We sell cameras and outdoor gear to boat owners, divers and anglers, and have our products built by contract manufacturers. We want a compact underwater camera drone on a tether, which one person can carry to the water and fly from a boat or jetty.

1. Volume: 8,000 a year. Aim for a factory cost of 420 US dollars, without tether and surface station; tooling is paid for separately.
2. Size without the tether plug: at most 430 x 250 x 160 mm. Mass: at most 2.8 kg.
3. Depth: 100 m in sea water, IP68. Storage and use from -10 to 60 °C, including a closed car.
4. Speed: 2 m/s ahead. It must turn on the spot, and hold its view 45° up or down.
5. Picture: 4K video, with a field of at least 85° under water. Light: at least 2,000 lm, with little glare from drifting particles.
6. Two hours of mixed diving without a break, with the lights on half the time.
7. It must hang still, within 10 g of neutral, in sea and in fresh water. The owner makes the change with a screwdriver.
8. It works with our surface station and tether: 4 mm thick, 100 m long, one 0.14 mm² twisted pair, breaking at 980 N. The plug has four pins, two of them free, and an M14 x 1 nut. The station sends HomePlug AV data over the pair and wakes the vehicle with a direct voltage on it.
9. The tether is used for hauling: 245 N along the plug or from astern, and 100 N from the side.
10. It must survive running into rock at full speed, nose or tail first.
11. Our repair partners change propellers, motors and lights with hand tools, without cutting or soldering leads. Every vehicle is leak-tested before shipping.

**Design reasoning**

**What the dive asks**

At 100 m the water presses with 1025 x 9.81 x 100 = 1.0 MPa. A 2 m/s impact stopped within 2 mm is 2²/(2 x 0.002) = 1,000 m/s², or 100 g. With a frontal area of 0.0165 m² and an estimated drag coefficient of 0.33, drag at 2 m/s is ½ x 1025 x 0.0165 x 0.33 x 2² = 11 N.

**Keeping it light enough to sink**

1. *A flooded fairing round one small pressure hull.* A sealed fairing of this size would displace over 4 l and need over 4 kg to sink, against a limit of 2.8 kg. So the dry room shrinks to a tube of 90 mm diameter and 234 mm length, and two small lamps. Thrusters and lamps stand in the water, which cools them.

2. *Energy on board.* The tether's pair has 0.0175 x 200 / 0.14 = 25 ohms. Even from 48 V it passes at most 48²/(4 x 25) = 23 W, while two thrusters at 3 A and 11.1 V take 67 W. A 55.5 Wh lithium pack rides in the hull and is charged through the plug's two free pins. My mean budget is 28 W: camera and modem 5 W, lamps 9 W, thrusters 14 W.

3. *Trim from outside.* Sea water lifts 2.39 l by 60 g more than fresh water. Two steel plates in a belly case weigh 58 g under water; a second, empty case, packed as an accessory, replaces it in fresh water. Above the case lie eight 1 mm leaves, half steel and half plastic. Each swap changes the weight by 6.8 g, and swaps between the ends level the keel.

**Pointing a fixed camera**

4. *Five thrusters, no camera tilt.* Two rear ducts drive and steer. Two front wells and one tail well, 250 mm apart lengthwise, lift, pitch and level. A tilting camera would save the tail thruster, but needs a larger window and a drive inside the hull. With the centre of mass an estimated 4 mm below that of buoyancy, holding 45° takes 2.45 x 9.81 x 4 x sin 45° / 250 = 0.27 N.

5. *45 mm propellers.* The front wells lie beside the hull. With the same 16 mm for leads and wall outside the well, a 60 mm propeller would widen the fairing to about 255 mm, over the limit.

6. *One flooded motor in all five places.* Each rear duct must give 5.6 N. The motor gives 0.05 N·m at 5,000 rpm, so 26 W at the shaft, against its 35 W rating. A dry motor needs a shaft seal that holds 1.0 MPa, drags and wears. Here the windings are potted, and a 3 mm stainless shaft runs in two water-lubricated polymer sleeves with 0.05 mm play. One design, made 40,000 times a year, also serves the cost aim.

**Holding out 1.0 MPa**

7. *An extruded 6061 tube.* Its wall is 2.2 mm. An endless tube of that wall buckles at 2 x 69,000/0.89 x (2.2/87.8)³ = 2.4 MPa, and the caps stiffen this one. Hoop stress at the seals, where the side flats leave 1.4 mm, is 1.0 x 90/(2 x 1.4) = 32 MPa. The extrusion brings the rails for the tray and the metal for blind bracket threads at no machining cost; a tube bored from bar would not. This choice serves the cost aim.

8. *Caps that the water closes.* Each carries two O-rings of 2 mm cord, squeezed by a fifth. Four radial M2.5 screws outside the rings hold it against inside pressure, and against the equipment in a knock. A relief valve opens at 0.07 MPa if a cell gives off gas; warming from 20 to 60 °C adds only 0.014 MPa.

9. *A domed window.* Behind a flat one, the lens's 95° would shrink to 67°. The dome is centred on the lens's pupil, so rays cross it square. The openings ahead of it leave 100° clear.

10. *Leads without wet joints.* Every motor, lamp and socket lead runs unbroken through a potted feed-through in the rear cap and is plugged to the drive board inside. Wet connectors would make repair easier, but each is another leak and another cost.

**Hauling by the tether**

11. *A forged yoke.* A 245 N pull from astern at the end of the plug's rigid part, 53 mm above the socket's seat, makes 13 N·m. The 2.2 mm plastic shell shouldn't carry that alone. The socket screws into an aluminium yoke that arches over the hull to its two aft brackets. It leans 28° aft, so the tether trails over the tail.

**Light beside the lens**

12. *Two lamps, 140 mm apart.* The LEDs of each give 1,200 lm from about 9 W. Keeping them 70 mm from the lens reduces glare from particles near the window.

**Making**

- Shells, fascia, tail mount: moulded ASA, which stands sun and a hot car. The two shells part on the seam and need no slides. At 8,000 a year, moulds beat thermoforming, which can't form the bosses and motor mounts.
- Ducts and lamp clamps: moulded PC-ABS. Propellers and window: moulded PC.
- Caps, motor bases and bells, feed-throughs, lamp bodies: turned 6061, anodised against salt.
- Tray, stays, brackets: stamped 5052.
- Bought: motor windings and magnets, battery, camera, modem, depth sensor, relief valve, socket, seals.

**Assembly and service**

1. Build the motors and lamps.
2. Lay the upper shell on its back; fit yoke, socket, thrusters, lamps and looms.
3. Pot the leads in their feed-throughs, draw these into the rear cap with inside nuts, and plug the drive board.
4. Add tray, battery, boards and camera. Plug the battery last.
5. Slide the tube over, close both caps, and leak-test by vacuum at the vent.
6. Screw the hull to shell and yoke; fit fascia and lower shell; trim in a tank.

Rear propellers lift out through their outlets. The others need the lower shell off, twelve screws. For a motor or lamp the tube is drawn off, tray and drive board are unscrewed from the rear cap, the contacts are released from their housing and the nut is undone.

**Check against the brief**

- Cost: not costed; suppliers' quotes have to be summed against the 420 dollars. The extrusion, the shared motor and the slide-free shells serve it.
- Size: met, 385 x 226 x 139 mm. Mass: met, 2.45 kg. The longer tube, larger pack and stronger motors called for below may add at most 430 - 385 = 45 mm and 2.8 - 2.45 = 0.35 kg.
- Depth and IP68: to be tested. The rear cap is the weak place: as a plain 5 mm plate it sees 1.24 x 1.0 x 35.5²/5² = 63 MPa, and more round its eight ports, where 3.4 mm is left, and at its edge pockets, where 4 mm is left. Those local stresses have to be worked out before the cap is released.
- Temperature: to be tested. Lithium cells mustn't be charged in frost, and the pack's rating at 60 °C isn't shown; both must be settled with its maker.
- Speed: missed on paper. Thrust and drag balance at 2 m/s with no margin, and the tether's drag is not in the sum, so with much tether out it will be slower. Before release the rear ducts need a stronger motor, sized once the tether's drag is worked out; it will cost power, weight and perhaps the shared design.
- Turning and 45° pitch: to be tested; the forces are small.
- Picture: met by the camera's rating, 4K and 95°.
- Light: to be tested. The LEDs give 2,400 lm, but reflector and glass take some of it, and glare shows only in the water. If more than 2,400 - 2,000 = 400 lm is lost, brighter LEDs are needed.
- Two hours: missed by a minute on paper, 55.5/28 = 1.98 h, and by far more at full speed. Before the moulds are cut the pack must grow beyond 28 x 2 = 56 Wh, with a margin for the stronger motors, cold and age still to be worked out. The trim leaves can offset only 27 g, so the tube must grow too, to float the added weight.
- Trim: to be tested. Steps of 6.8 g allow 3.4 g, within a range of 27 g either way.
- Station and tether: to be tested. Socket and modem match them; the main board's wake circuit isn't detailed here and has yet to be designed.
- Hauling: to be tested. The brackets see an estimated 130 MPa of 193, and 190 with the lower shell off. The second leaves no margin for an estimate: the aft brackets need thicker sheet, or the manual must forbid hauling without that shell. The anchor bends before the tether breaks.
- Impact: to be tested.
- Repair: met. A front motor and its lamp share a feed-through and are changed together. A rear or tail motor is changed with its duct or mount, whose lead hole is too narrow for the feed-through. Spots of glue that hold the leads must be lifted and renewed.
- Leak test: to be tested. The relief valve opens only at 0.07 MPa, so a pump on it leaves at most 0.03 MPa across the hull's seals, and the lamps need a test of their own. Before the first vehicle ships, a method must be found that shows leaks at 1.0 MPa in both.

Other trade-offs: it can't move sideways, the sleeves wear in sandy water, and motors and lamps may run in air for seconds only. A lamp left on in air could burn a hand. So while the depth sensor shows less than 0.5 m of water, or fails, the controller must keep the lamps off and stop the motors after 5 s, until the pilot calls them again. It must take the pressure on waking as the air's, but never more than 1.1 bar, so that waking deep under water can't mislead it into keeping the lamps off and stopping the motors there. This has to be tested from -10 to 60 °C, as the sensor drifts with temperature. The model still has the 234 mm tube, the 55.5 Wh pack and the same motor in all five places, and doesn't have this control yet.

design.py (build123d, millimetres) builds the pieces and their assembly, and ends with product, the parts list, where each made piece names the folder of its shop programs. Its other words: bodies: what moves as one, the first standing still; joins: how the copies of a body hold; joints: a tree, each at 0 in the pose drawn; order: each copy with the way it comes from, and how far; show: about six seconds of the product at work; yearly: how many are made in a year; spec: the ratings, loads, sizes and flows of such a product; drives: what moves each axis; tools: tool points with their payload; balances: it walks, flies, swims or balances; harnesses: wires and cables with their ends, holds and runs, cut to length. Part 1 of 3:

FILE: design.py
"""Five-thruster underwater camera drone: a flooded fairing round one pressure tube.

Vehicle frame: x across, y aft from the nose, z up from the camera axis, which lies in the shells' seam.
"""
import math
from functools import cache

from build123d import *


# ---------------------------------------------------------------- fairing
LENGTH, WIDTH, AXIS_H = 385, 226, 58.5
WALL = 2.2
DRAFT, RIB_DRAFT, SHUT_OFF = 1.0, 0.6, 3
ABOVE = 70  # a height clear of the skin
# Each shell is a hump between two lobes: y, half width, crest, lobe height, hump's half width, its fullness, width of the rolled edge
ROWS = [(-2, 93, 40.5, 22, 28, 2.0, 22),
        (18, 99.5, 48, 26, 33, 2.3, 26),
        (32, 103.5, 52, 28.5, 36.5, 2.6, 29),
        (60, 109.5, 56.5, 31, 40, 3.0, 33),
        (95, 112.5, 58.2, 29, 42.5, 3.3, 34),
        (130, WIDTH / 2, AXIS_H, 25, 43.5, 3.3, 31),
        (186, 112.5, 57.5, 19, 44, 3.2, 25),
        (250, 111, 53, 13.5, 43, 3.1, 17),
        (285, 110, 49, 9.5, 41.5, 3.0, 11),
        (320, 109, 43, 7, 39, 2.8, 7),
        (345, 103, 37, 6, 37, 2.6, 8),
        (365, 89, 28, 5.5, 34, 2.4, 11),
        (376, 71, 18, 5, 31, 2.2, 18),
        (382, 48, 9.5, 4.5, 26, 2.0, 26),
        (LENGTH, 18, 2.5, 2.5, 20, 2.0, 17)]
STATIONS = [*range(-2, 330, 15), 341, 353, 363, 371, 377, 380.5]
NOSE_HALF, NOSE_DEPTH, NOSE_R = 120, 60, 265  # the face: an ellipse in plan, swung on a radius in height
FASCIA_T, SEAM_GAP = 2.5, 0.25
SKIRT_L, SKIRT_T, SKIRT_PLAY = 5, 1.5, 0.3
PORT_D, PORT_MOUTH_D, PORT_RING_D = 46, 50, 63
LAMP_X, LAMP_OPENING_D, FUNNEL_Y = 70, 16, 29
FUNNEL_X, FUNNEL_H = (34.5, 90), 32
FASCIA_TAB, TAB_T = (92.5, 38), 1.8
WELL_D, WELL_X, WELL_Y, TAIL_Y = 47, 73, 95, 345
GUARD_W, GUARD_DEPTH, GUARD_BLEND = 3.2, 5.5, 9
GILLS, GILL_R, GILL_PITCH, GILL_X, GILL_ENDS = 8, 39.5, 10.6, 48.5, (80, 56)
BACK_GILLS = [(32, 10), (43, 8.5), (53.5, 6)]  # radius about the socket, half width
GILL_RAMP, GILL_SLIT, GILL_DEPTH = 6, 1.5, 1.1
FIN = [(212, 55.6), (365, 49), (374.5, 18.5), (369, 23), (321, 37), (318, 42.5), (285, 48), (250, 52)]
FIN_T = 2.2
SOCKET_Y, SOCKET_Z, SOCKET_LEAN = 195, 63.3, 28
COLLAR = [(52, 23, 166, 218), (58.5, 15.5, 176.5, 210), (64, 12.5, 181, 207.5), (72, 10.5, 186, 205)]  # z, half width, front, back
COLLAR_BLEND, COLLAR_RIM, EDGE_BLEND = 8, 1.5, 0.8
COLLAR_T, SOCKET_D, SOCKET_PITCH, SOCKET_PLAY = 4, 10, 0.75, 0.2
SPACER_D, SPACER_L = 13.5, 5.5  # the socket is drawn down on metal, and the collar steadies it sideways
# The socket is screwed into a forged yoke, which leads the tether's pull into the hull's aft lugs
YOKE_R, YOKE_BACK_R, YOKE_RISE, YOKE_T = 45.8, 48.6, 1.8, 3  # inside and outside of the arch, which is thicker at its crown; its feet
YOKE_PLAN = [(11, 176), (20, 189), (40, 211), (48, 211), (57.5, 215), (57.5, 229.5), (40, 229.5), (14, 210)]
YOKE_HUB_D, YOKE_SEAT, YOKE_BORE, YOKE_THREAD_L = 17, (14, 1), 9.2, 10
YOKE_CHANNEL, YOKE_FILLET, FORGE_DRAFT = (5, 50.5), 3, 3  # width and height of the leads' way
TRIM_Y, TRIM_L, TRIM_W, TRIM_PITCH = 155.5, 90, 26, 70
TRIM_FLOOR, TRIM_RIM, TRIM_POST, SLUG_TOP = 46.6, 50.75, 52.6, 55.8  # below the axis
TRIM_FLOOR_T, TRIM_WALL, TRIM_POST_D, TRIM_BOSS_D = 1.3, 1.6, 8, 9.4
TRIM_DRAINS = [(12, 17), (6.6, 41)]  # from the middle of the pocket
SLUG_T = 2.5  # two weigh 58 g under water, which sea water lifts more; the fresh-water weight is the empty case
# Under the trim case a stack of leaves lies on each post. In the maker's tank steel ones, 6.8 g each under water, are changed for plastic ones:
# their number gives neutral buoyancy, and their share fore and aft a level keel
LEAF_T, LEAF_L, LEAVES, WEIGHTS = 1, 43, 4, 2
SHELL_SCREWS = [(50.5, 32, 14), (99, 56, 4), (98, 197, 0), (62, 246, 0), (38, 369, 0)]  # x, y, height at which the bosses meet
RIM_SCREW = (104, 310.5)
RIM_TABS = [75, 121, 125, 145, 170, 205, 225, 263, 267]
BOSS_RIBS = [(98, 197, 90), (62, 246, 90), (38, 369, 0)]  # x, y, angle
RIB_T, AIR_NOTCH = 1.2, 8
CRADLES = (31, 97, 240)
GRID_X, GRID_Y, GRID_H = 14, 72, 1
BOW_RIBS, BOW_RIB_R, BOW_RIB_W = (14, 17), 235, 124
FORKS, FORK_Z, FORK_GAP = [(101, 147), (82, 236)], 5, 4.8  # they pinch the looms
# Bosses for thread-forming screws: boss, pilot, clearance hole, head recess, thickness under the head
BIG, SMALL = (6.0, 2.3, 3.3, 6.2, 2.0), (4.8, 1.75, 2.6, 4.7, 1.8)

# ---------------------------------------------------------------- thrusters
DUCT_X, DUCT_Y, DUCT_SEAT_Y = 72, (288, 332.5), 301
HOOD_Y, HOOD_R, HOOD_BLENDS = (289.6, 330.9), (29, 27.8), (4, 2.5)
INLET_Y, INLET_W, OUTLET_W, OUTLET_L = 282, 58.6, 56, 29.5  # a rear propeller lifts out through its outlet
DUCT_RIM, DUCT_RIM_R, DUCT_PLAY = 1.4, (28.5, 27.4), 0.3
DUCT_LUG_X, DUCT_LUG_Y = 30.5, (300, 321)
STUB_D, STUB_BORE, STUB_Y = 6.6, 3.6, 280
POD_D, POD_WALL, POD_TAPER, MOUNT_H, SPINNER_H = 27, 1.7, 0.3, 16, 11.5
POD_SCREW_R, POD_SEAT, POD_PILOT_D = 7.5, 2, 7.8
ARM_W, ARM_TOP, CHANNEL_W = 8, 7.5, 4.8
FRONT_SEAT_Z, TAIL_SEAT_Z, CHANNEL_Z = 11, 11, 3.6
TAIL_TUBE_Z, TAIL_EAR_R, TAIL_EAR_ANGLE = (-10, 19), 30.5, 50
PROP_D, PROP_PITCH, BLADES, PROP_SKIRT, BLADE_Z = 45, 50, 3, 15.5, -6.5
BLADE_ROWS = [(10, -6, 6.5, 2.4), (15, -6.5, 7, 2.0), (19, -7.5, 7.5, 1.7), (23, -10, 7, 1.4)]  # radius, the two edges, thickness
BLADE_EDGE = 0.8
# Water and sand leave each motor through three holes in its bell, and the spinner through a window into each screw recess
FLUSH_D, FLUSH_STEP, THRUST_LAND_D = 4, 0.4, 8
HUB_BOSS_D, WINDOW_W, WINDOW_R, WINDOW_Z = 7.8, 2, 5.1, (3, 8.4)
# Flooded outer-rotor motor, along z from its seat toward the propeller
BASE_D, BASE_T, BASE_L, PILOT_L = 21, 3.5, 16.2, 1
STATOR_D, STATOR_BORE, STATOR_Z = 18.4, 7, (4, 6, 16)  # start, shoulder, end
LEAD_R, LEAD_HOLE = 7.3, 3.6
ROTOR_D, ROTOR_BORE, MAGNET_BORE, ROTOR_Z = 22.6, 21, 19, (4.5, 19)
BUSH_D, BUSH_L, BUSH_FLANGE_D, BUSH_FLANGE = 4.5, 5, 7.5, 0.75
BUSH_PRESS, BUSH_PLAY = 0.05, 0.05  # pressing a bush in closes its bore by the first, and leaves the second
SHAFT_D, SHAFT_Z, END_PLAY = 3, (-4.5, 25.2), 0.15
THRUST_WASHER = (7, 3.2, 0.5)  # ISO 7089; it runs on the rear bush when the propeller pulls
THRUST_Z = -PILOT_L - BUSH_FLANGE - END_PLAY - THRUST_WASHER[2]
BELL_Z, BELL_BORE = (BASE_L + BUSH_FLANGE + END_PLAY, 20.5, 23), 2.97  # back, seat of the propeller, end of its pilot
CLIP_D, CLIP_T, CLIP_GROOVE = 2.3, 0.6, 0.7  # DIN 6799
CLIP_Z = (THRUST_Z - CLIP_T, BELL_Z[2] + 0.05)  # one behind the washer, one over the pressed bell

# ---------------------------------------------------------------- pressure hull
TUBE_D, TUBE_Y = 90, (34, 268)
TUBE_L = TUBE_Y[1] - TUBE_Y[0]
TUBE_BORE, SEAL_BORE, SEAL_L, TUBE_FLAT = 85.6, 86.8, 19, 44.8  # 0.6 of stock a side cleans up the extrusion
RELIEF_BORE, RELIEF_L, LEAD_IN = 88.2, 5, 1.9  # the O-rings pass the screw holes 0.3 clear
CAP_HOLE, CAP_HOLE_BREAK = 2.9, 0.2  # the screw holes are chamfered inside
RAIL_X, RAIL_H, LEDGE_X, SLOT_MOUTH_D = 38, 5, 39, 5  # the tray slides between rail and ledge
SPIGOT_L, SPIGOT_PLAY = 15, 0.08  # H8/f7
GUIDE_L, GUIDE_BORE = 3, 84  # a rim ahead of the spigot centres it in the seal bore before the first ring reaches the holes
SPIGOT_D, STEP_D = SEAL_BORE - SPIGOT_PLAY, RELIEF_BORE - SPIGOT_PLAY
GROOVE_D, GROOVE_W, GROOVES = SEAL_BORE - 3.2, 2.65, (6.7, 10.5)  # 2 mm cord, squeezed by a fifth
CAP_SCREW_Z, CAP_SCREW_ANGLES, CAP_SCREW_DEPTH = 3, (45, 135, 220, 320), 5.4  # a cap fits one way round only
PRY_ANGLES, PRY_Z, PRY_DEPTH, PRY_D = (90, 270), (-0.5, 1.5), 3, 25  # slots in which a blade levers a cap off the tube's end
LUG_Y, LUG_PITCH, LUG_X, LUG_Z, LUG_T, LUG_W = (122, 222), 7.5, 53, 9.5, 2, 15
LUG_DROP, LUG_TOE, LUG_EYE = 4, 4.5, 3.6
HULL_INSERT, HULL_INSERT_FLANGE = (4, 5.7), (5.6, 0.5)  # the aft screws clamp lug and yoke against these
INSERT_BOSS, INSERT_BOSS_Z = (8, HULL_INSERT[0]), LUG_Z + YOKE_T + HULL_INSERT_FLANGE[1]
GUSSETS = [(LUG_Y[0] - 12, LUG_Y[0], LUG_Z), (LUG_Y[1] - 10, LUG_Y[1] + 10, INSERT_BOSS_Z)]  # they brace the lugs' bosses fore and aft
FRONT_FACE, FRONT_BORE, LENS_BORE = 21, 70, 27
FACE_GROOVE_D, FACE_GROOVE_W, FACE_GROOVE_H = 29.5, 2.2, 1.1  # for 1.5 mm cord; the water seats the window on both sides of it
DOME_D, DOME_RISE, DOME_T, DOME_FLANGE_D, DOME_FLAT = 33, 9, 2.5, 37, 18
DOME_R = ((DOME_D / 2) ** 2 + DOME_RISE ** 2) / (2 * DOME_RISE)
DOME_FLOAT = 0.1  # the flange's room between cap and ring, which keeps the screws' force off it
RING_D, RING_H, RING_SCREW_R, RING_SEAT = 49, 8.8, 20.7, 4
REAR_FLANGE, REAR_FLOOR, REAR_BORE = 4, 5, 71
POCKET_R, POCKET_W, POCKET_FLOOR = 36.5, 6.6, 4  # pockets lighten the stern, and leave lands for the standoffs and the tray's horns
POCKET_ARCS = [(-31, -17), (0, 31), (59, 121), (149, 180), (197, 211), (239, 301)]
GLAND_R, GLAND_THREAD, GLAND_SEAT_D, GLAND_SEAT = 27, 8, 13, 1.6  # M8 x 1
GLAND_AF, GLAND_HEX, GLAND_NECK_D, GLAND_L, GLAND_STUD = 15, 7, 11, 18, 9.5
GLAND_HOLE, GLAND_SHANK, GLAND_NUT = 8.1, 3.5, (11, 3)  # a nut inside draws each fitting down, so its leads are never turned
GLAND_BORE, GLAND_CUP_D, GLAND_CUP = 4.5, 9, 14
VALVE_HEX, VALVE_CAP = 6, (10, 9)
# Lamp, along z forward from the seat of its glass
LAMP_Y, LAMP_D, LAMP_L, LAMP_WAIST_D, LAMP_WAIST = 35.5, 24, 23.5, 22, (-17, -10)
LAMP_THREAD, LAMP_THREAD_Z, LAMP_RELIEF = 22, -6, 2.15  # M22 x 1
LAMP_LAND_D, LAND_H, LAMP_ROOM_D, LAMP_ROOM, LAMP_CUP_D, LAMP_CUP = 17, 1.15, 15, 6.2, 18, 11
LAMP_LEAD_R, LAMP_LEAD_HOLE = 4.8, 5
GLASS_D, GLASS_T, BEZEL_D, BEZEL_LIP = 20.7, 3, 25, 1.2
CLAMP_X, CLAMP_W, CLAMP_T = 16.5, 6.6, 1.8
LAMP_PAD_T, LAMP_PAD_GAP = 1, 0.75
CLAMP_Y = LAMP_Y - sum(LAMP_WAIST) / 2
# Equipment in the tube
POST_R, LONG_POST, SHORT_POST, BOARD_T = 38, 25, 20, 1.6
POST_XZ = POST_R * math.sqrt(0.5)
DRIVE_BOARD_D, DRIVE_BOARD_Y = 83, TUBE_Y[1] - SPIGOT_L - SHORT_POST
GAP_PAD_T, PAD_GAP, HEAT_POST_D, HEAT_WAIST_D, HEAT_POST_END = 1.5, 1.1, 20, 12, 2.5
HEAT_POST_L = SHORT_POST + SPIGOT_L + REAR_FLANGE - REAR_FLOOR - PAD_GAP
BATTERY_PADS = (3.6, -16, 3)  # x, z, hole
DRIVE_NOTCH = (35.5, -9.5, 4.5)  # clears rail, horn and ledge: x, from z, to z
TRAY_T, TRAY_W, TRAY_Z = 1.5, 82, -4.9
TRAY_Y = (52, DRIVE_BOARD_Y - BOARD_T - LONG_POST)
HORN_W, HORN_Y = 8, TUBE_Y[0] + SPIGOT_L + 0.5  # in a knock on the nose the tray's horns land on the front cap
AFT_HORN_W, AFT_HORN_Y = 5, TUBE_Y[1] - SPIGOT_L - 0.2  # and in one on the tail, two more land on the rear cap
STAY_T, STAY_W, STAY_TAB = 1, 6.4, 5.5  # two stays from the top of the drive board carry the tray level while it is out of the tube
TRAY_FLANGES = ((30, -29.5), (2 * POST_XZ + 8, -POST_XZ - 4))  # width and lower edge, front and rear
PLATE_D, PLATE_SCREW, PLATE_WINDOW = 62, (8, -23), (28, 12, 8)
CAMERA_PITCH, CAMERA_L = 34, 33.5
MAIN_BOARD, MAIN_HOLES, MAIN_Y = (64, 56), (2 * POST_XZ, 48), 163
MODEM, MODEM_HOLES, MODEM_Y = (56, 32), (50, 26), 96
BOARD_Z = TRAY_Z - TRAY_T + 6
BATTERY, BATTERY_Y, CELL_R, PAD_T = (48, 124, 26), 119.5, 3.5, 1.5
BATTERY_X, BATTERY_LEAD_Y, BATTERY_PLUG = 1, 92, (-28.5, 156, -16.5)  # the pack lies off centre by what its plug weighs
STRAPS, STRAP_W, STRAP_T = (69, 163), 12, 1
LED_BOARD_D, LED_PAD_T = 14.6, 0.2
LED_BOARD_Z = LED_PAD_T - LAMP_ROOM

UP = (Align.CENTER, Align.CENTER, Align.MIN)
DOWN = (Align.CENTER, Align.CENTER, Align.MAX)
FORWARD, AFT = Rot(90, 0, 0), Rot(0, 0, 180) * Rot(90, 0, 0)  # a piece's z along the vehicle, its y up
FLIP = Rot(180, 0, 0)
SOCKET = Pos(0, SOCKET_Y, SOCKET_Z) * Rot(-SOCKET_LEAN, 0, 0)
SOCKET_SHUT_OFF = Plane(SOCKET * Pos(0, 0, -COLLAR_T / 2) * Rot(SOCKET_LEAN + 2 * SHUT_OFF - 90, 0, 0))  # cavity and core meet here in the leaning hole
FRONT_MOUNTS = [Pos(side * WELL_X, WELL_Y, FRONT_SEAT_Z) * Rot(0, 0, -90) for side in (1, -1)]
TAIL_MOUNT = Pos(0, TAIL_Y, TAIL_SEAT_Z) * Rot(0, 0, -90)


# ================================================================ common features
def tan(degrees):
    return math.tan(math.radians(degrees))


def polar(radius, degrees):
    return radius * math.cos(math.radians(degrees)), radius * math.sin(math.radians(degrees))


def both_sides(places):
    return [(side * x, *rest) for x, *rest in places for side in (1, -1)]


def corners(size, y=0):
    return [(i * size[0] / 2, y + j * size[1] / 2) for j in (-1, 1) for i in (1, -1)]


TAIL_EARS = both_sides([(polar(TAIL_EAR_R, TAIL_EAR_ANGLE)[1], TAIL_Y - polar(TAIL_EAR_R, TAIL_EAR_ANGLE)[0])])
DUCT_SCREWS = both_sides([(DUCT_X + side * DUCT_LUG_X, y) for side in (1, -1) for y in DUCT_LUG_Y])
CLAMP_SCREWS = both_sides([(LAMP_X + side * CLAMP_X, CLAMP_Y) for side in (1, -1)])
LUG_SCREWS = both_sides([(LUG_X, y) for y in LUG_Y])
TRIM_SCREWS = [TRIM_Y + side * TRIM_PITCH / 2 for side in (-1, 1)]
POD_SCREWS = [polar(POD_SCREW_R, 60 + 120 * k) for k in range(3)]
FLUSH_HOLES = [polar(POD_SCREW_R, 120 * k) for k in range(3)]
RING_SCREWS = [polar(RING_SCREW_R, 90 * k) for k in range(4)]
POSTS = [polar(POST_R, 45 + 90 * k) for k in range(4)]
# Ports of the rear cap in its own frame: left and right loom, right and left duct, tail motor, tether, depth sensor, vent
GLANDS = [polar(GLAND_R, 22.5 + 45 * k) for k in (4, 7, 6, 5, 2, 1, 3, 0)]
BOARD_SCREWS = corners(MAIN_HOLES, MAIN_Y) + corners(MODEM_HOLES, MODEM_Y)


def turned(profile):
    """A body of revolution about z from (radius, z) corners."""
    with BuildPart() as body:
        with BuildSketch(Plane.XZ):
            Polygon(*profile, align=None)
        revolve(axis=Axis.Z)
    return body.part


def peg(x, y, z0, z1, d, draft=RIB_DRAFT):
    """An upright boss or core pin, d across at z0, that widens toward z1 by its draft."""
    return Pos(x, y) * turned([(0, z0), (d / 2, z0), (d / 2 + abs(z1 - z0) * tan(draft), z1), (0, z1)])


def rib(x, y, z0, z1, length, thickness, angle=0, draft=RIB_DRAFT):
    """An upright rib, length by thickness at z0, that widens toward z1 by its draft."""
    more = abs(z1 - z0) * tan(draft)
    with BuildPart() as body:
        with Locations(Pos(x, y, z0) * Rot(0, 0, angle) * Rot(math.copysign(90, z1 - z0), 0, 0)):
            Wedge(length, abs(z1 - z0), thickness, -more, -more, length + more, thickness + more, align=(Align.CENTER, Align.MIN, Align.CENTER))
    return body.part


def rod(x, z, y0, y1, r0, r1=None):
    """A cylinder or cone that lies along the vehicle."""
    return Pos(x, 0, z) * Rot(-90, 0, 90) * turned([(0, y0), (r0, y0), (r1 or r0, y1), (0, y1)])


def sleeve(outside, bore, z0, z1):
    return turned([(bore / 2, z0), (outside / 2, z0), (outside / 2, z1), (bore / 2, z1)])


def chamfered_bore(d, top, bottom):
    return [(d / 2 + 0.3, top), (d / 2, top - 0.3), (d / 2, bottom + 0.3), (d / 2 + 0.3, bottom)]


def tapped(d, pitch, depth):
    """A blind tapped hole down from z = 0: the thread, then 1.5 pitches of core hole and the drill's point."""
    core, thread = (d - pitch) / 2, depth - 1.5 * pitch
    return turned([(0, 1), (d / 2, 1), (d / 2, -thread), (core, -thread), (core, -depth), (0, -depth - 0.6 * core)])


# ================================================================ the skin
@cache
def row_at(y):
    """The sizes of ROWS at any y, on curves that never overshoot them."""
    rates = [[(v - u) / (b[0] - a[0]) for u, v in zip(a, b)] for a, b in zip(ROWS, ROWS[1:])]
    slopes = [rates[0], *([2 * p * q / (p + q) if p * q > 0 else 0 for p, q in zip(a, b)] for a, b in zip(rates, rates[1:])), rates[-1]]
    k = min(max(sum(row[0] <= y for row in ROWS) - 1, 0), len(ROWS) - 2)
    h = ROWS[k + 1][0] - ROWS[k][0]
    t = (y - ROWS[k][0]) / h
    return [(1 + 2 * t) * (1 - t) ** 2 * a + t * (1 - t) ** 2 * h * p + t * t * (3 - 2 * t) * b + t * t * (t - 1) * h * q
            for a, b, p, q in zip(ROWS[k], ROWS[k + 1], slopes[k], slopes[k + 1])][1:]


def deck(x, y):
    """Height of hump and lobe, before the edge rolls down to the seam."""
    _, crest, lobe, hump, full, _ = row_at(y)
    return lobe + (crest - lobe) * 0.5 ** ((abs(x) / hump) ** full)


def half_width(y, inset=0):
    return row_at(y)[0] - inset * math.hypot(1, row_at(y)[0] - row_at(y - 1)[0])


def skin_z(x, y, inset=0):
    """Height of the skin, or of a face that lies inset under it."""
    flat = row_at(y)[0] - row_at(y)[5]
    roll = min(max(abs(x) - flat, 0) / (half_width(y, inset) - flat), 1)
    steep = math.hypot(1, deck(x + 0.5, y) - deck(x - 0.5, y), deck(x, y) - deck(x, y - 1))
    return (deck(x, y) - inset * steep) * math.sqrt(1 - roll * roll)


def nose_y(x, z):
    """Where the fascia's face lies."""
    swing = NOSE_R - NOSE_DEPTH * (1 - math.sqrt(1 - (x / NOSE_HALF) ** 2))
    return NOSE_R - math.sqrt(swing ** 2 - z ** 2)


def arch(points, draft=DRAFT):
    """A spline from seam to seam that leaves the seam with draft."""
    rise = points[1].Z
    lean = -abs(rise) * tan(draft)
    return Edge.make_spline(points, [Vector(lean, 0, rise), Vector(lean, 0, -rise)], parameters=list(range(len(points))), scale=False)


@cache
def skin(inset=0):
    """One half of the fairing as a solid on the seam's plane."""
    sections = []
    for y in [*STATIONS, 382.5] if inset else [*STATIONS, 383.2, LENGTH]:
        across = [half_width(y, inset) * math.cos(k * math.pi / 32) for k in range(33)]
        points = [Vector(x, y, skin_z(x, y, inset) if 0 < k < 32 else 0) for k, x in enumerate(across)]
        sections.append(Wire([arch(points), Edge.make_line(points[-1], points[0])]))
    return Solid.make_loft(sections)


@cache
def ahead_of(depth):
    """All that lies ahead of a face so far behind the fascia's."""
    with BuildPart() as body:
        with BuildSketch(Plane(Pos(0, NOSE_R + depth) * Rot(-25, 0, 0))):
            with Locations((0, -NOSE_R)):
                Rectangle(3 * NOSE_HALF, 1.6 * NOSE_DEPTH)
            with Locations((0, NOSE_DEPTH - NOSE_R)):
                Ellipse(NOSE_HALF, NOSE_DEPTH, mode=Mode.SUBTRACT)
        revolve(axis=Axis((0, NOSE_R + depth, 0), (1, 0, 0)), revolution_arc=50)
    return body.part


def gill(centre, radius, x0, x1, way):
    """A drain: a ramp that sinks aft into a slit, on an arc behind (way 1) or ahead of (-1) its centre."""
    sections = []
    for k in range(5):
        x = x0 + (x1 - x0) * k / 4
        y = centre[1] + way * math.sqrt(radius ** 2 - (x - centre[0]) ** 2)
        shape = [(-GILL_RAMP, 0.25), (-GILL_SLIT, -GILL_DEPTH), (0.15 - GILL_SLIT, -4.5), (-0.2, -4.5), (0.1, 2.5), (-GILL_RAMP, 2.5)]
        points = [Vector(x, y + dy, skin_z(x, y + dy) + dz) for dy, dz in shape]
        lean = (k - 2) / 2 * tan(3)
        sections.append(Wire.make_polygon([p + Vector(lean * (p.Z - skin_z(x, y)), 0, 0) for p in points]))
    return Solid.make_loft(sections)


def inlet(wall=0):
    """The opening ahead of a duct."""
    with BuildPart() as body:
        with BuildSketch(Plane.XY.offset(-1)) as plan:
            with Locations((DUCT_X, (INLET_Y + HOOD_Y[0]) / 2)):
                Rectangle(INLET_W + 2 * wall, HOOD_Y[0] - INLET_Y + 2 * wall)
            fillet(plan.vertices().group_by(Axis.Y)[0], 4.5 + wall)
        extrude(amount=40, taper=-SHUT_OFF)
    return body.part


def inlet_ramp(wall=0):
    """The scoop that leads down into that opening."""
    sections = []
    for y, depth in ((INLET_Y - 9.5, 0), (INLET_Y + 1.5, 3.8), (HOOD_Y[0] - 0.6, 0)):
        points = [Vector(DUCT_X + 3.5 * k, y, deck(DUCT_X + 3.5 * k, y) + 0.8 - 1.1 * wall - depth * (1 - (k / 10) ** 6) + wall * 0.5 * (k / 10) ** 6) for k in range(-10, 11)]
        lid = [points[-1], Vector(points[-1].X, y, ABOVE), Vector(points[0].X, y, ABOVE), points[0]]
        sections.append(Wire([Edge.make_spline(points, parameters=list(range(21))), *(Edge.make_line(a, b) for a, b in zip(lid, lid[1:]))]))
    return Solid.make_loft(sections, ruled=True)


def outlet(wall=0):
    """The half-round opening behind a duct, which flares toward the skin."""
    with BuildPart() as body:
        for z, inboard, outboard, aft in ((-1, 0, 0, 0), (3 - wall / 2, 0.1, 0.1, 0.1), (33 - wall / 2, 6, 20, 30)):
            with BuildSketch(Plane.XY.offset(z)):
                front = HOOD_Y[1] - wall - z * tan(SHUT_OFF)
                x0, x1 = DUCT_X - OUTLET_W / 2 - wall - inboard, DUCT_X + OUTLET_W / 2 + wall + outboard
                reach = 2 * (HOOD_Y[1] + OUTLET_L + wall + aft - front)
                with BuildLine():
                    Bezier((x0, front), (x0, front + reach), (x1, front + reach), (x1, front), weights=[3, 1, 1, 3])
                    Line((x1, front), (x0, front))
                make_face()
        loft(ruled=True)
    return body.part


def fin():
    with BuildPart() as body:
        with BuildSketch(Plane.YZ) as side:
            Polygon(*FIN[::-1], align=None)
            fillet(side.vertices().sort_by_distance((*FIN[1], 0))[0], 4)
        extrude(amount=FIN_T, both=True)
        add(rib(0, TAIL_Y, AXIS_H, 0, FIN_T, LENGTH), mode=Mode.INTERSECT)
    return body.part


def collar(wall=0):
    """The mound that carries the tether socket."""
    with BuildPart() as body:
        for z, half, front, back in COLLAR:
            with BuildSketch(Plane.XY.offset(z - 0.6 * wall)), Locations((0, (front + back) / 2)):
                Ellipse((back - front) / 2 - 0.8 * wall + 1.2 * (z > SOCKET_Z + 5), half - 0.8 * wall, rotation=90)
        loft()
        if not wall:  # the rim is rounded ahead, and runs out sharp toward the deck
            split(bisect_by=Plane(SOCKET * Pos(0, 0, 0.5) * Rot(2, 0, 0)), keep=Keep.BOTTOM)
            fillet(body.faces().sort_by(Axis.Z)[-1].edges(), COLLAR_RIM)
        split(bisect_by=Plane(SOCKET).offset(-COLLAR_T if wall else 0), keep=Keep.BOTTOM)
    return body.part


def socket_hole():
    """It lies along the socket and fits the spacer; cavity and core meet on a narrow flat at each side."""
    with BuildPart() as body:
        with BuildSketch(Plane(SOCKET)):
            Circle(SPACER_D / 2 + SOCKET_PLAY)
            Rectangle(SPACER_D + SOCKET_PLAY / 2, 2 * SPACER_D, mode=Mode.INTERSECT)
        extrude(amount=-COLLAR_T)
    return body.part


def trim_pocket(more, z):
    with BuildPart() as body:
        with BuildSketch(Plane.XY.offset(z)), Locations((0, TRIM_Y)):
            SlotOverall(TRIM_L + 2 * more, TRIM_W + 2 * more, rotation=90)
        extrude(amount=ABOVE - z, taper=-DRAFT)
    return body.part


def mirrored(*bodies):
    return [*bodies, *(body.mirror(Plane.YZ) for body in bodies)]


# ================================================================ pods: motor mounts and propeller hubs
def dome(radius, skirt, height):
    """A dome on a drafted skirt that reaches below z = 0."""
    shoulder = max(height - radius, 0) + 0.5
    top = radius - POD_TAPER
    with BuildPart() as body:
        with BuildSketch(Plane.XZ):
            with BuildLine():
                Polyline((0, height), (0, -skirt), (radius, -skirt), (top, shoulder))
                TangentArc((0, height), (top, shoulder), tangent=(1, 0))
            make_face()
        revolve(axis=Axis.Z)
    return body.part


@cache
def pod_form(skirt, height):
    """A pod from outside, with three screw recesses."""
    with BuildPart() as body:
        add(dome(POD_D / 2, skirt, height))
        add([peg(x, y, POD_SEAT, height, 4.3) for x, y in POD_SCREWS], mode=Mode.SUBTRACT)
        add([peg(x, y, 0, POD_SEAT, 2.3) for x, y in POD_SCREWS], mode=Mode.SUBTRACT)
    return body.part


@cache
def pod_room(skirt, height):
    """The hollow of a pod. Its three bosses seat the motor at z = 0 and centre its pilot."""
    with BuildPart() as body:
        add(dome(POD_D / 2 - POD_WALL, skirt, height - POD_WALL))
        with PolarLocations(POD_SCREW_R, 3, 60):
            add([peg(0, 0, 0, height, 2 * POD_SCREW_R - POD_PILOT_D - 0.3), rib(3.5, 0, 0, height, 7, 6.2)], mode=Mode.SUBTRACT)
    return body.part


@cache
def spider_form():
    """A motor mount from above: a pod on three arms."""
    with BuildPart() as body:
        add(pod_form(BASE_T, MOUNT_H))
        add([rib(*polar(18, a), ARM_TOP, -BASE_T, 14, ARM_W, a, DRAFT) for a in (0, 120, 240)])
    return body.part


@cache
def spider_room():
    """The same from below: the arms are channels, and the first carries the leads."""
    with BuildPart() as body:
        add(pod_room(BASE_T, MOUNT_H))
        add([rib(*polar(15.5, a), ARM_TOP - 1.5, -BASE_T, 14, CHANNEL_W, a, DRAFT) for a in (0, 120, 240)])
    return body.part


def well_plug(height):
    """The open water above a mount's rim."""
    with BuildPart() as body:
        add(peg(0, 0, -BASE_T, height, WELL_D))
        add(spider_form(), mode=Mode.SUBTRACT)
    return body.part


# ================================================================ shells
@cache
def shell_form():
    """What both shells have outside: hoods, openings, fin and drains."""
    with BuildPart() as body:
        add(skin())
        add(mirrored(inlet_ramp()), mode=Mode.SUBTRACT)
        hood = rod(DUCT_X, 0, HOOD_Y[0] - 0.3, HOOD_Y[1] + 0.3, *HOOD_R).split(Plane.XY)
        add([*mirrored(hood), fin()])
        add([*mirrored(inlet(), outlet()), ahead_of(FASCIA_T + SEAM_GAP)], mode=Mode.SUBTRACT)
        for side, radius in zip((-1, 1), HOOD_BLENDS):
            valleys = body.edges().filter_by_position(Axis.Y, HOOD_Y[0] + 15, HOOD_Y[1] - 15)
            fillet(valleys.filter_by(lambda e: 0 < side * (abs(e.center().X) - DUCT_X) < HOOD_R[0]), radius)
        ends = [GILL_ENDS[0] + (GILL_ENDS[1] - GILL_ENDS[0]) * (k / (GILLS - 1)) ** 0.85 for k in range(GILLS)]
        add(mirrored(*(gill((WELL_X, WELL_Y), GILL_R + k * GILL_PITCH, GILL_X, x, 1) for k, x in enumerate(ends))), mode=Mode.SUBTRACT)
    return body.part


def cradle(y):
    """A rib across the hump that stands just clear of the tube; air and water pass its notch on their way to the drains."""
    with BuildPart() as body:
        add(rib(0, y, 26, ABOVE, TUBE_D - 4, RIB_T))
        add([rod(0, 0, y - 5, y + 5, TUBE_D / 2 + 0.4), rib(0, y, ABOVE + 1, 26, AIR_NOTCH, 10)], mode=Mode.SUBTRACT)
    return body.part


@cache
def shell_room():
    """What both shells have inside: walls round wells and openings, and room for the ducts."""
    with BuildPart() as body:
        add(skin(WALL))
        add(mirrored(inlet_ramp(WALL)), mode=Mode.SUBTRACT)
        add([*mirrored(inlet(WALL), outlet(WALL), peg(WELL_X, WELL_Y, -1, ABOVE, WELL_D + 4)), cradle(CRADLES[1])], mode=Mode.SUBTRACT)
        tunnel = rod(DUCT_X, 0, HOOD_Y[0] - 1, HOOD_Y[1] + 1, *(r - WALL for r in HOOD_R)).split(Plane.XY)
        notch = rod(DUCT_X, 0, INLET_Y - 4, INLET_Y + 1, STUB_D / 2 + 0.3).split(Plane.XY)
        add(mirrored(tunnel, notch))
    return body.part


def tail_well(z):
    """The bore of the tail well, which the fin bridges."""
    with BuildPart() as body:
        add(peg(0, TAIL_Y, z - 1, ABOVE, WELL_D + 0.4, -RIB_DRAFT))
        add(fin(), mode=Mode.SUBTRACT)
    return body.part


@cache
def upper_form():
    with BuildPart() as body:
        add(shell_form())
        add(collar())
        fillet(body.edges(Select.NEW), COLLAR_BLEND)
        add([place * well_plug(ABOVE) for place in FRONT_MOUNTS], mode=Mode.SUBTRACT)
        fillet(body.edges(Select.NEW), EDGE_BLEND)
        add([socket_hole().split(SOCKET_SHUT_OFF), *(gill((0, SOCKET_Y), radius, -half, half, -1) for radius, half in BACK_GILLS)], mode=Mode.SUBTRACT)
    return body.part


def lamp_saddle():
    with BuildPart() as body:
        add([rib(LAMP_X, CLAMP_Y + dy, 5.5, ABOVE, LAMP_WAIST_D - 0.6, RIB_T) for dy in (-2.3, 2.3)])
        add(rod(LAMP_X, 0, CLAMP_Y - 5, CLAMP_Y + 5, LAMP_WAIST_D / 2), mode=Mode.SUBTRACT)
    return body.part


def fork(x, y):
    """A forked rib into which the loom is pressed."""
    with BuildPart() as body:
        add(rib(x, y, 0.5, ABOVE, FORK_GAP + 4, 1.6))
        add([rod(x, FORK_Z, y - 3, y + 3, FORK_GAP / 2), rib(x, y, FORK_Z, 0, FORK_GAP, 5)], mode=Mode.SUBTRACT)
    return body.part


def insert_pin(x, y):
    """The hole of a hull insert. Its end follows the wall, so that the boss leaves no sink mark."""
    d, seat_end = INSERT_BOSS[1], INSERT_BOSS_Z + HULL_INSERT[1]
    inboard, outboard = (skin_z(x + side * d / 2, y, WALL) for side in (-1, 1))
    with BuildPart() as body:
        add([peg(x, y, INSERT_BOSS_Z, seat_end, d, 0), peg(x, y, seat_end, ABOVE, d, -DRAFT)])
        split(bisect_by=Plane((x, y, (inboard + outboard) / 2), z_dir=(outboard - inboard, 0, -d)))
    return body.part


@cache
def upper_room():
    bosses = [(x, y, z, BIG) for x, y, z in both_sides(SHELL_SCREWS)] + [(x, y, LUG_Z, BIG) for x, y in LUG_SCREWS[:2]]
    bosses += [(x, y, 0, SMALL) for x, y in DUCT_SCREWS + both_sides([RIM_SCREW, FASCIA_TAB])]
    bosses += [(x, y, 8, SMALL) for x, y in CLAMP_SCREWS] + [(x, y, TAIL_TUBE_Z[1], SMALL) for x, y in TAIL_EARS]
    with BuildPart() as body:
        add(shell_room())
        add(collar(WALL))
        add([peg(0, TAIL_Y, TAIL_TUBE_Z[1], ABOVE, WELL_D + 4), *mirrored(lamp_saddle(), *(fork(x, y) for x, y in FORKS)),
             *mirrored(*(rib(LUG_X, (y0 + y1) / 2, z + 1, ABOVE, y1 - y0, RIB_T, 90) for y0, y1, z in GUSSETS)),
             *mirrored(*(rib(x, y, 2, ABOVE, 2 * BIG[0], RIB_T, angle) for x, y, angle in BOSS_RIBS)),
             *(peg(x, y, INSERT_BOSS_Z, ABOVE, INSERT_BOSS[0]) for x, y in LUG_SCREWS[2:]),
             *(peg(x, y, z, ABOVE, size[0]) for x, y, z, size in bosses)], mode=Mode.SUBTRACT)
        add([tail_well(TAIL_TUBE_Z[1]), socket_hole(), *mirrored(insert_pin(LUG_X, LUG_Y[1])),
             *(peg(x, y, z, min(max(skin_z(x, y, WALL) - 0.6, z + 5.3), z + 9 * size[1]), size[1], -RIB_DRAFT) for x, y, z, size in bosses)])
        add([peg(side * WELL_X, WELL_Y, FRONT_SEAT_Z - BASE_T, 0, WELL_D) for side in (1, -1)])
        add([place * spider_room() for place in FRONT_MOUNTS])
        add([place * rib(WELL_D / 2, 0, ARM_TOP - 1.8, -FRONT_SEAT_Z, 7, CHANNEL_W - 0.6, 0, DRAFT) for place in FRONT_MOUNTS])
    return body.part


def rim_tabs():
    """Ribs inside the upper shell's rim that reach past the seam and locate the lower shell."""
    tabs = []
    for y in RIM_TABS:
        x = half_width(y, WALL)
        with BuildPart() as tab:
            with BuildSketch(Plane.XZ.offset(-y)):
                Polygon((x - 2.8, -2), (x - 1, -2), (x - 0.25, 0.2), (x + 0.5, 0.2), (x - 0.5, skin_z(x - 0.5, y, WALL / 2)), (x - 3, skin_z(x - 3, y, WALL / 2)), align=None)
            extrude(amount=2, both=True)
            add(rib(x, y, -3, ABOVE, 20, RIB_T), mode=Mode.INTERSECT)
        tabs.append(tab.part)
    return mirrored(*tabs)


@cache
def make_upper_shell():
    with BuildPart() as shell:
        add(upper_form())
        add(upper_room(), mode=Mode.SUBTRACT)
        add(rim_tabs())
    return shell.part


LOWER_BOSSES = [(x, y, -z, BIG) for x, y, z in both_sides(SHELL_SCREWS)] + [(x, y, 0, SMALL) for x, y in both_sides([RIM_SCREW])]


def screw_recesses():
    """The lower shell's screws lie at the bottom of these."""
    return [Pos(x, y, z) * turned([(0, 0), (hole / 2, 0), (hole / 2, seat), (head / 2, seat), (head / 2 + (ABOVE - 10) * tan(RIB_DRAFT), ABOVE - 10), (0, ABOVE - 10)])
            for x, y, z, (_, _, hole, head, seat) in LOWER_BOSSES]


@cache
def lower_form():
    """The lower shell is drawn belly up."""
    with BuildPart() as pocket:
        add(trim_pocket(0.5, TRIM_FLOOR))
        add([peg(0, y, TRIM_POST, TRIM_FLOOR - 1, TRIM_POST_D, DRAFT) for y in TRIM_SCREWS], mode=Mode.SUBTRACT)
        add([peg(0, y, TRIM_FLOOR - TRIM_FLOOR_T, TRIM_POST + 1, 4, 0) for y in TRIM_SCREWS])
        add([rib(0, TRIM_Y + 10 * k, TRIM_FLOOR - TRIM_FLOOR_T, TRIM_FLOOR + 1, 16, 2, 0, SHUT_OFF) for k in range(-2, 3)])
        add([peg(x, TRIM_Y + end * y, TRIM_FLOOR - TRIM_FLOOR_T, TRIM_FLOOR + 1, 2.2, SHUT_OFF) for x, y in both_sides(TRIM_DRAINS) for end in (1, -1)])
    with BuildPart() as body:
        add(shell_form())
        add([peg(x, y, z, 1, size[3] + 2.8) for x, y, z, size in LOWER_BOSSES if z])
        add([pocket.part, *screw_recesses()], mode=Mode.SUBTRACT)
    return body.part


def guarded_well():
    """The bore of a front well under three spokes that follow the skin."""
    with BuildPart() as guard:
        with BuildSketch(Plane(Pos(WELL_X, WELL_Y, 10))) as spokes:
            with PolarLocations(14, 3, 30):
                Rectangle(28, GUARD_W - 0.4)
            fillet(spokes.vertices().sort_by_distance((0, 0, 0))[:3], GUARD_BLEND)
        extrude(amount=ABOVE - 10, taper=-RIB_DRAFT)
        add(Pos(0, 0, WALL - GUARD_DEPTH) * skin(WALL), mode=Mode.SUBTRACT)
    with BuildPart() as body:
        add(peg(WELL_X, WELL_Y, 0, ABOVE, WELL_D + 0.6, -RIB_DRAFT))
        add(guard.part, mode=Mode.SUBTRACT)
    return body.part


def low_ribs():
    """A grid under the bow, and two ribs that follow the front edge."""
    with BuildPart() as body:
        for y in BOW_RIBS:
            r = BOW_RIB_R - y
            add(Pos(0, BOW_RIB_R) * turned([(r, 20), (r + RIB_T / 2, 20), (r + RIB_T, ABOVE), (r - RIB_T / 2, ABOVE)]))
        add(rib(0, 0, 19, ABOVE + 1, BOW_RIB_W, WIDTH), mode=Mode.INTERSECT)
        add([rib(0, GRID_Y, 26, ABOVE, 4 * GRID_X, RIB_T / 2), *mirrored(rib(GRID_X, sum(CRADLES[:2]) / 2, 26, ABOVE, CRADLES[1] - CRADLES[0], RIB_T / 2, 90))])
        add(Pos(0, 0, -GRID_H) * skin(WALL), mode=Mode.SUBTRACT)
    return body.part


@cache
def lower_room():
    rim = 0.3 - TAIL_TUBE_Z[0]
    with BuildPart() as body:
        add(shell_room())
        add(low_ribs(), mode=Mode.SUBTRACT)
        add([peg(0, TAIL_Y, rim, ABOVE, WELL_D + 4), trim_pocket(2.5, TRIM_FLOOR - TRIM_FLOOR_T), cradle(CRADLES[0]), cradle(CRADLES[2]),
             *mirrored(*(rib(x, y + 7, 10, ABOVE, 8, RIB_T, 90) for x, y, _ in SHELL_SCREWS[:2])),
             *(peg(x, y, z, ABOVE, size[3] + 2.8) for x, y, z, size in LOWER_BOSSES)], mode=Mode.SUBTRACT)
        add([tail_well(rim), *mirrored(guarded_well())])
    return body.part


@cache
def make_lower_shell():
    with BuildPart() as shell:
        add(lower_form())
        add(lower_room(), mode=Mode.SUBTRACT)
    return shell.part


# ================================================================ fascia and trim weight
def mouth(inset, y):
    """The shells' front edge as seen from ahead, inset, and laid flat at y."""
    half = half_width(30, inset)
    for _ in range(8):
        half = half_width(nose_y(half, 0) + FASCIA_T, inset)
    points = []
    for k in range(33):
        x, z = half * math.cos(k * math.pi / 32), 0
        for _ in range(4 if 0 < k < 32 else 0):
            z = skin_z(x, nose_y(x, z) + FASCIA_T, inset)
        points.append((x, z))
    return Wire([arch([Vector(x, y, side * z) for x, z in points], 0) for side in (1, -1)])


def mouth_prism(front, back):
    return Solid.make_loft([mouth(front, -2), mouth(back, 42)], ruled=True)


def funnel(wall=0):
    """A lamp's recess, from the round opening out to an oval on the face."""
    inner, outer = (Vector(x, nose_y(x, 0)) for x in FUNNEL_X)
    start, radius, beyond = Vector(LAMP_X, FUNNEL_Y), LAMP_OPENING_D / 2, 1.35
    centre = start + ((inner + outer) / 2 - start) * beyond
    across = Vector(radius, 0) * (1 - beyond) + (outer - inner) / 2 * beyond
    with BuildPart() as body:
        for y in (FUNNEL_Y + (2 if wall else 3), FUNNEL_Y + wall / 3):
            with BuildSketch(Plane.XZ.offset(-y)), Locations((LAMP_X, 0)):
                Circle(radius + wall)
        with BuildSketch(Plane(centre - Vector(wall / 3, 0), across, across.cross(Vector(0, 0, 1)))):
            Ellipse(across.length + 1.4 * wall, radius + (FUNNEL_H / 2 - radius) * beyond + 1.1 * wall)
        loft(ruled=True)
    return body.part


@cache
def make_fascia():
    inset, taper = WALL + SKIRT_PLAY, 0.5
    with BuildPart() as skirt:
        add(mouth_prism(inset, inset + taper))
        add(mouth_prism(inset + SKIRT_T + 1.6 * taper, inset + SKIRT_T + 0.6 * taper), mode=Mode.SUBTRACT)
        add(ahead_of(FASCIA_T + SKIRT_L), mode=Mode.INTERSECT)
    with BuildPart() as back:
        add([skirt.part, *mirrored(funnel(1.9))])
        add(AFT * turned([(RING_D / 2 + 0.3, 0), (RING_D / 2 + 2, 0), (RING_D / 2 + 1.8, 8), (RING_D / 2 + 0.5, 8)]))
        add([Pos(x, y, -TAB_T / 2) * FORWARD * rib(0, 0, -3.5, 20, 6.5, TAB_T - 7 * tan(RIB_DRAFT)) for x, y in both_sides([FASCIA_TAB])])
        add(ahead_of(FASCIA_T / 2), mode=Mode.SUBTRACT)
    with BuildPart() as fascia:
        add(mouth_prism(0.4, -0.1))
        add(ahead_of(FASCIA_T), mode=Mode.INTERSECT)
        add(ahead_of(0), mode=Mode.SUBTRACT)
        fillet(fascia.edges(Select.NEW), 1.5)
        add(back.part)
        add(AFT * turned([(0, 0), (PORT_MOUTH_D / 2 + 0.5, 0), (PORT_RING_D / 2 - 0.4, 0.8), (PORT_RING_D / 2, 2.4), (0, 2.4)]))
        add([AFT * turned([(0, -1), (PORT_MOUTH_D / 2 + 1, -1), (PORT_D / 2, 2), (PORT_D / 2, 6), (0, 6)]), *mirrored(funnel())], mode=Mode.SUBTRACT)
        with Locations(*both_sides([FASCIA_TAB])):
            Cylinder(SMALL[2] / 2, 4 * TAB_T, mode=Mode.SUBTRACT)
    return fascia.part


@cache
def trim_form():
    with BuildPart() as body:
        add(trim_pocket(0, TRIM_RIM))
        add(skin(), mode=Mode.INTERSECT)
        add([peg(0, y, TRIM_POST + TRIM_WALL, ABOVE, 6.2, DRAFT) for y in TRIM_SCREWS], mode=Mode.SUBTRACT)
        add([peg(0, y, TRIM_POST, ABOVE, 3.4, DRAFT) for y in TRIM_SCREWS], mode=Mode.SUBTRACT)
    return body.part


@cache
def trim_room():
    with BuildPart() as body:
        with BuildSketch(Plane.XY.offset(TRIM_RIM)), Locations((0, TRIM_Y)):
            SlotOverall(TRIM_L - 2 * TRIM_WALL, TRIM_W - 2 * TRIM_WALL, rotation=90)
        extrude(amount=SLUG_TOP - TRIM_RIM, taper=DRAFT)
        add([peg(0, y, TRIM_POST, ABOVE, TRIM_BOSS_D, DRAFT) for y in TRIM_SCREWS], mode=Mode.SUBTRACT)
    return body.part


def make_trim_case():
    with BuildPart() as case:
        add(trim_form())
        add(trim_room(), mode=Mode.SUBTRACT)
    return case.part


SLUG, SLUG_HOLE = (TRIM_L - 2 * TRIM_WALL - 0.4, TRIM_W - 2 * TRIM_WALL - 0.4), TRIM_BOSS_D + 0.5
LEAF_W, LEAF_HOLE, LEAF_END = TRIM_W - 0.4, TRIM_POST_D + 0.5, (TRIM_L - TRIM_PITCH) / 2 - 0.2


def make_trim_slug():
    with BuildPart() as slug:
        with BuildSketch():
            SlotOverall(*SLUG, rotation=90)
            with GridLocations(1, TRIM_PITCH, 1, 2):
                Circle(SLUG_HOLE / 2, mode=Mode.SUBTRACT)
        extrude(amount=SLUG_T)
    return slug.part


def leaf():
    """It fills one half of the trim pocket; its origin is on the post."""
    with BuildPart() as body:
        with BuildSketch() as plan:
            with Locations((0, LEAF_END - LEAF_L)):
                SlotOverall(2 * LEAF_L, LEAF_W, rotation=90)
            split(bisect_by=Plane.XZ.offset(LEAF_L - LEAF_END), keep=Keep.BOTTOM)
            fillet(plan.vertices().group_by(Axis.Y)[0], 2)
            Circle(LEAF_HOLE / 2, mode=Mode.SUBTRACT)
        extrude(amount=LEAF_T)
    return body.part


def make_balance_weight():
    return leaf()


def make_balance_filler():
    return leaf()


# ================================================================ thrusters
TAIL_TOP, TAIL_FOOT = (z - TAIL_SEAT_Z for z in TAIL_TUBE_Z[::-1])

@cache
def tail_mount_form():
    ears = [polar(TAIL_EAR_R, side * TAIL_EAR_ANGLE) for side in (1, -1)]
    with BuildPart() as body:
        add(peg(0, 0, TAIL_FOOT, TAIL_TOP, WELL_D + 3.4))
        with BuildSketch(Plane.XY.offset(TAIL_TOP)), PolarLocations(TAIL_EAR_R - 3, 2, -TAIL_EAR_ANGLE, 4 * TAIL_EAR_ANGLE):
            SlotOverall(13, 7)
        extrude(amount=-SMALL[4])
        add([well_plug(TAIL_TOP + 20), *(peg(x, y, TAIL_TOP - SMALL[4], TAIL_TOP, SMALL[2]) for x, y in ears)], mode=Mode.SUBTRACT)
        add(pod_form(BASE_T, MOUNT_H).split(Plane.XY.offset(TAIL_TOP)))
    return body.part


@cache
def tail_mount_room():
    with BuildPart() as body:
        add(peg(0, 0, -BASE_T, TAIL_FOOT, WELL_D))
        add(spider_room())
    return body.part


def tail_lead_hole(length):
    return Pos(0, 0, CHANNEL_Z) * Rot(0, 90, 0) * peg(0, 0, WELL_D / 2 - 2, length, 3.8)


def make_tail_mount():
    with BuildPart() as mount:
        add(tail_mount_form())
        add(tail_mount_room(), mode=Mode.SUBTRACT)
        add(tail_lead_hole(WELL_D), mode=Mode.SUBTRACT)
    return mount.part


DUCT_FRONT, DUCT_BACK = (DUCT_SEAT_Y - y for y in DUCT_Y)
DUCT_CLOCK = Rot(0, 0, 90)


@cache
def duct_nose():
    """The nose cone that seats the motor, with a stub for the leads, on three struts."""
    with BuildPart() as body:
        add(DUCT_CLOCK * pod_form(BASE_T, MOUNT_H))
        add([peg(0, 0, DUCT_SEAT_Y - STUB_Y, 10, STUB_D), *(DUCT_CLOCK * rib(*polar(18, a), 9, -BASE_T, 14.4, 1.6, a, DRAFT) for a in (0, 120, 240))])
    return body.part


def duct_intake():
    return turned([(0, -BASE_T), (WELL_D / 2, -BASE_T), (WELL_D / 2 + 1.1, DUCT_FRONT - 2.2), (DUCT_RIM_R[0] - 1.9, DUCT_FRONT), (0, DUCT_FRONT)])


@cache
def duct_room():
    with BuildPart() as body:
        add(peg(0, 0, -BASE_T, DUCT_BACK, WELL_D))
        add(DUCT_CLOCK * pod_room(BASE_T, MOUNT_H))
        add(peg(0, 0, DUCT_SEAT_Y - STUB_Y, 10, STUB_BORE))
    return body.part


@cache
def duct_form():
    """The duct's z is the way ahead, from the motor's seat; its rims stand at the two ends of the hood."""
    front, back = (r - WALL - DUCT_PLAY for r in HOOD_R)
    holes = [DUCT_SEAT_Y - y for y in DUCT_LUG_Y]
    with BuildPart() as body:
        add(turned([(0, DUCT_BACK), (DUCT_RIM_R[1] - 0.5, DUCT_BACK), (DUCT_RIM_R[1], DUCT_BACK + 0.5), (DUCT_RIM_R[1], DUCT_BACK + DUCT_RIM - 0.1),
                    (back, DUCT_BACK + DUCT_RIM), (front, DUCT_FRONT - DUCT_RIM), (DUCT_RIM_R[0], DUCT_FRONT - DUCT_RIM + 0.1),
                    (DUCT_RIM_R[0], DUCT_FRONT - 0.5), (DUCT_RIM_R[0] - 0.5, DUCT_FRONT), (0, DUCT_FRONT)]))
        with BuildSketch(Plane.XZ):
            with Locations((0, sum(holes) / 2)):
                RectangleRounded(2 * DUCT_LUG_X + 6.4, holes[0] - holes[1] + 8, 2.5)
            with Locations(*both_sides([(RIM_SCREW[0] - DUCT_X, DUCT_SEAT_Y - RIM_SCREW[1])])):
                Circle(4.3, mode=Mode.SUBTRACT)
            with Locations(*both_sides([(DUCT_LUG_X, z) for z in holes])):
                Circle(SMALL[2] / 2 + 0.1, mode=Mode.SUBTRACT)
        extrude(amount=SMALL[4])
    return body.part


def make_duct():
    with BuildPart() as duct:
        add(duct_form())
        add(duct_intake(), mode=Mode.SUBTRACT)
        add(duct_nose())
        add(duct_room(), mode=Mode.SUBTRACT)
    return duct.part


def blade_line(row, hand):
    """Edge, middle and edge of one blade section, on the helix of the pitch."""
    x, y0, y1, _ = row
    return [Vector(x, hand * y, BLADE_Z + PROP_PITCH * math.atan2(y, x) / math.tau) for y in (y0, (y0 + y1) / 2, y1)]


@cache
def under_blades(hand):
    """The room from the middle of each blade down to the hub's rim."""
    sections, foot = [], -PROP_SKIRT - 1
    for row in BLADE_ROWS:
        a, middle, b = blade_line(row, hand)
        feet = [Vector(p.X, p.Y + side * hand * (p.Z - foot) * tan(SHUT_OFF), foot) for p, side in ((b, 1), (a, -1))]
        sections.append(Wire([Edge.make_spline([a, middle, b]), Edge.make_line(b, feet[0]), Edge.make_line(*feet), Edge.make_line(feet[1], a)]))
    ramp = Solid.make_loft(sections) + Solid.make_loft([sections[-1], Pos(1, 0, -15) * sections[-1]], ruled=True)
    return [Rot(0, 0, 360 / BLADES * k) * ramp for k in range(BLADES)]


@cache
def propeller_form(hand):
    """Under each blade the hub's draft runs the other way."""
    with BuildPart() as hub:
        add(pod_form(PROP_SKIRT, SPINNER_H))
        waist = peg(0, 0, 0, -PROP_SKIRT - 2, POD_D - 2 * POD_TAPER, -DRAFT)
        add([ramp - waist for ramp in under_blades(hand)], mode=Mode.SUBTRACT)
        sill = WINDOW_R + (WINDOW_Z[1] - WINDOW_Z[0]) * tan(SHUT_OFF) - 0.1
        with PolarLocations(sill + 1, 3, 60):
            add(rib(0, 0, WINDOW_Z[0], SPINNER_H, 2, WINDOW_W, 0, SHUT_OFF), mode=Mode.SUBTRACT)
    sections = []
    for row in BLADE_ROWS:
        top, under = ([p + Vector(0, 0, side * t / 2) for p, t in zip(blade_line(row, hand), (BLADE_EDGE, row[3], BLADE_EDGE))] for side in (1, -1))
        sections.append(Wire([Edge.make_three_point_arc(*top), Edge.make_line(top[2], under[2]), Edge.make_three_point_arc(*under[::-1]), Edge.make_line(under[0], top[0])]))
    with BuildPart() as body:
        with PolarLocations(0, BLADES):
            add(Solid.make_loft(sections))
        Cylinder(PROP_D / 2, PROP_D, rotation=(0, 0, 60), mode=Mode.INTERSECT)
        add(hub.part)
    return body.part


@cache
def hub_room():
    """The hollow of a hub. A slot runs down the inner side of each boss to the flat floor, and opens into the screw recess."""
    with BuildPart() as body:
        add(dome(POD_D / 2 - POD_WALL, PROP_SKIRT, SPINNER_H - POD_WALL))
        split(bisect_by=Plane.XY.offset(WINDOW_Z[1]), keep=Keep.BOTTOM)
        with PolarLocations(POD_SCREW_R, 3, 60):
            add([peg(0, 0, 0, SPINNER_H, HUB_BOSS_D), rib(3.5, 0, 0, SPINNER_H, 7, 6.2)], mode=Mode.SUBTRACT)
        with PolarLocations(WINDOW_R - 1, 3, 60):
            add(rib(0, 0, WINDOW_Z[1], -1, 2, WINDOW_W, 0, SHUT_OFF))
    return body.part


def propeller(hand):
    with BuildPart() as body:
        add(propeller_form(hand))
        add(hub_room(), mode=Mode.SUBTRACT)
    return body.part


def make_right_propeller():
    return propeller(1)


def make_left_propeller():
    return propeller(-1)


POST_D = STATOR_BORE - 0.06  # a bond line under the stator
BASE_OUTLINE = [(POST_D / 2 - 0.3, BASE_L), (POST_D / 2, BASE_L - 0.3), (POST_D / 2, STATOR_Z[1]), (4.25, STATOR_Z[1]), (4.25, BASE_T),
                (BASE_D / 2 - 0.3, BASE_T), (BASE_D / 2, BASE_T - 0.3), (BASE_D / 2, 0.3)]
BASE_BACK = [(POD_PILOT_D / 2 - 0.3, -PILOT_L), (POD_PILOT_D / 2, 0.3 - PILOT_L), (POD_PILOT_D / 2, 0), (BASE_D / 2 - 0.3, 0)]


def make_motor_base():
    with BuildPart() as base:
        add(turned([*BASE_BACK, *BASE_OUTLINE[::-1], *chamfered_bore(BUSH_D, BASE_L, -PILOT_L)]))
        with Locations(*POD_SCREWS):
            Hole(1)  # M2
        with Locations((LEAD_R, 0)):
            Hole(LEAD_HOLE / 2)
    return base.part


BELL_FIT = ROTOR_BORE - 0.06  # a bond line in the magnet ring
BELL_OUTLINE = [(POD_PILOT_D / 2 - 0.4, BELL_Z[2]), (POD_PILOT_D / 2, BELL_Z[2] - 0.4), (POD_PILOT_D / 2, BELL_Z[1]),
                (ROTOR_D / 2 - 0.4, BELL_Z[1]), (ROTOR_D / 2, BELL_Z[1] - 0.4), (ROTOR_D / 2, ROTOR_Z[1])]
BELL_FLOOR = BELL_Z[0] + FLUSH_STEP  # the thrust face stands clear of what settles on it
BELL_BACK = [(THRUST_LAND_D / 2, BELL_Z[0]), (THRUST_LAND_D / 2 + FLUSH_STEP, BELL_FLOOR), (BELL_FIT / 2 - 0.2, BELL_FLOOR), (BELL_FIT / 2, BELL_FLOOR + 0.2),
             (BELL_FIT / 2, ROTOR_Z[1])]


def make_rotor_bell():
    with BuildPart() as bell:
        add(turned([*BELL_BACK, *BELL_OUTLINE[::-1], *chamfered_bore(BELL_BORE, BELL_Z[2], BELL_Z[0])]))
        with Locations(*POD_SCREWS):
            Hole(1)  # M2
        with Locations(*FLUSH_HOLES):
            Hole(FLUSH_D / 2)
    return bell.part


def make_motor_shaft():
    with BuildPart() as shaft:
        with Locations((0, 0, SHAFT_Z[0])):
            Cylinder(SHAFT_D / 2, SHAFT_Z[1] - SHAFT_Z[0], align=UP)
        chamfer(shaft.edges().filter_by(GeomType.CIRCLE), 0.3)
        add([sleeve(2 * SHAFT_D, CLIP_D, z, z + CLIP_GROOVE) for z in CLIP_Z], mode=Mode.SUBTRACT)
    return shaft.part
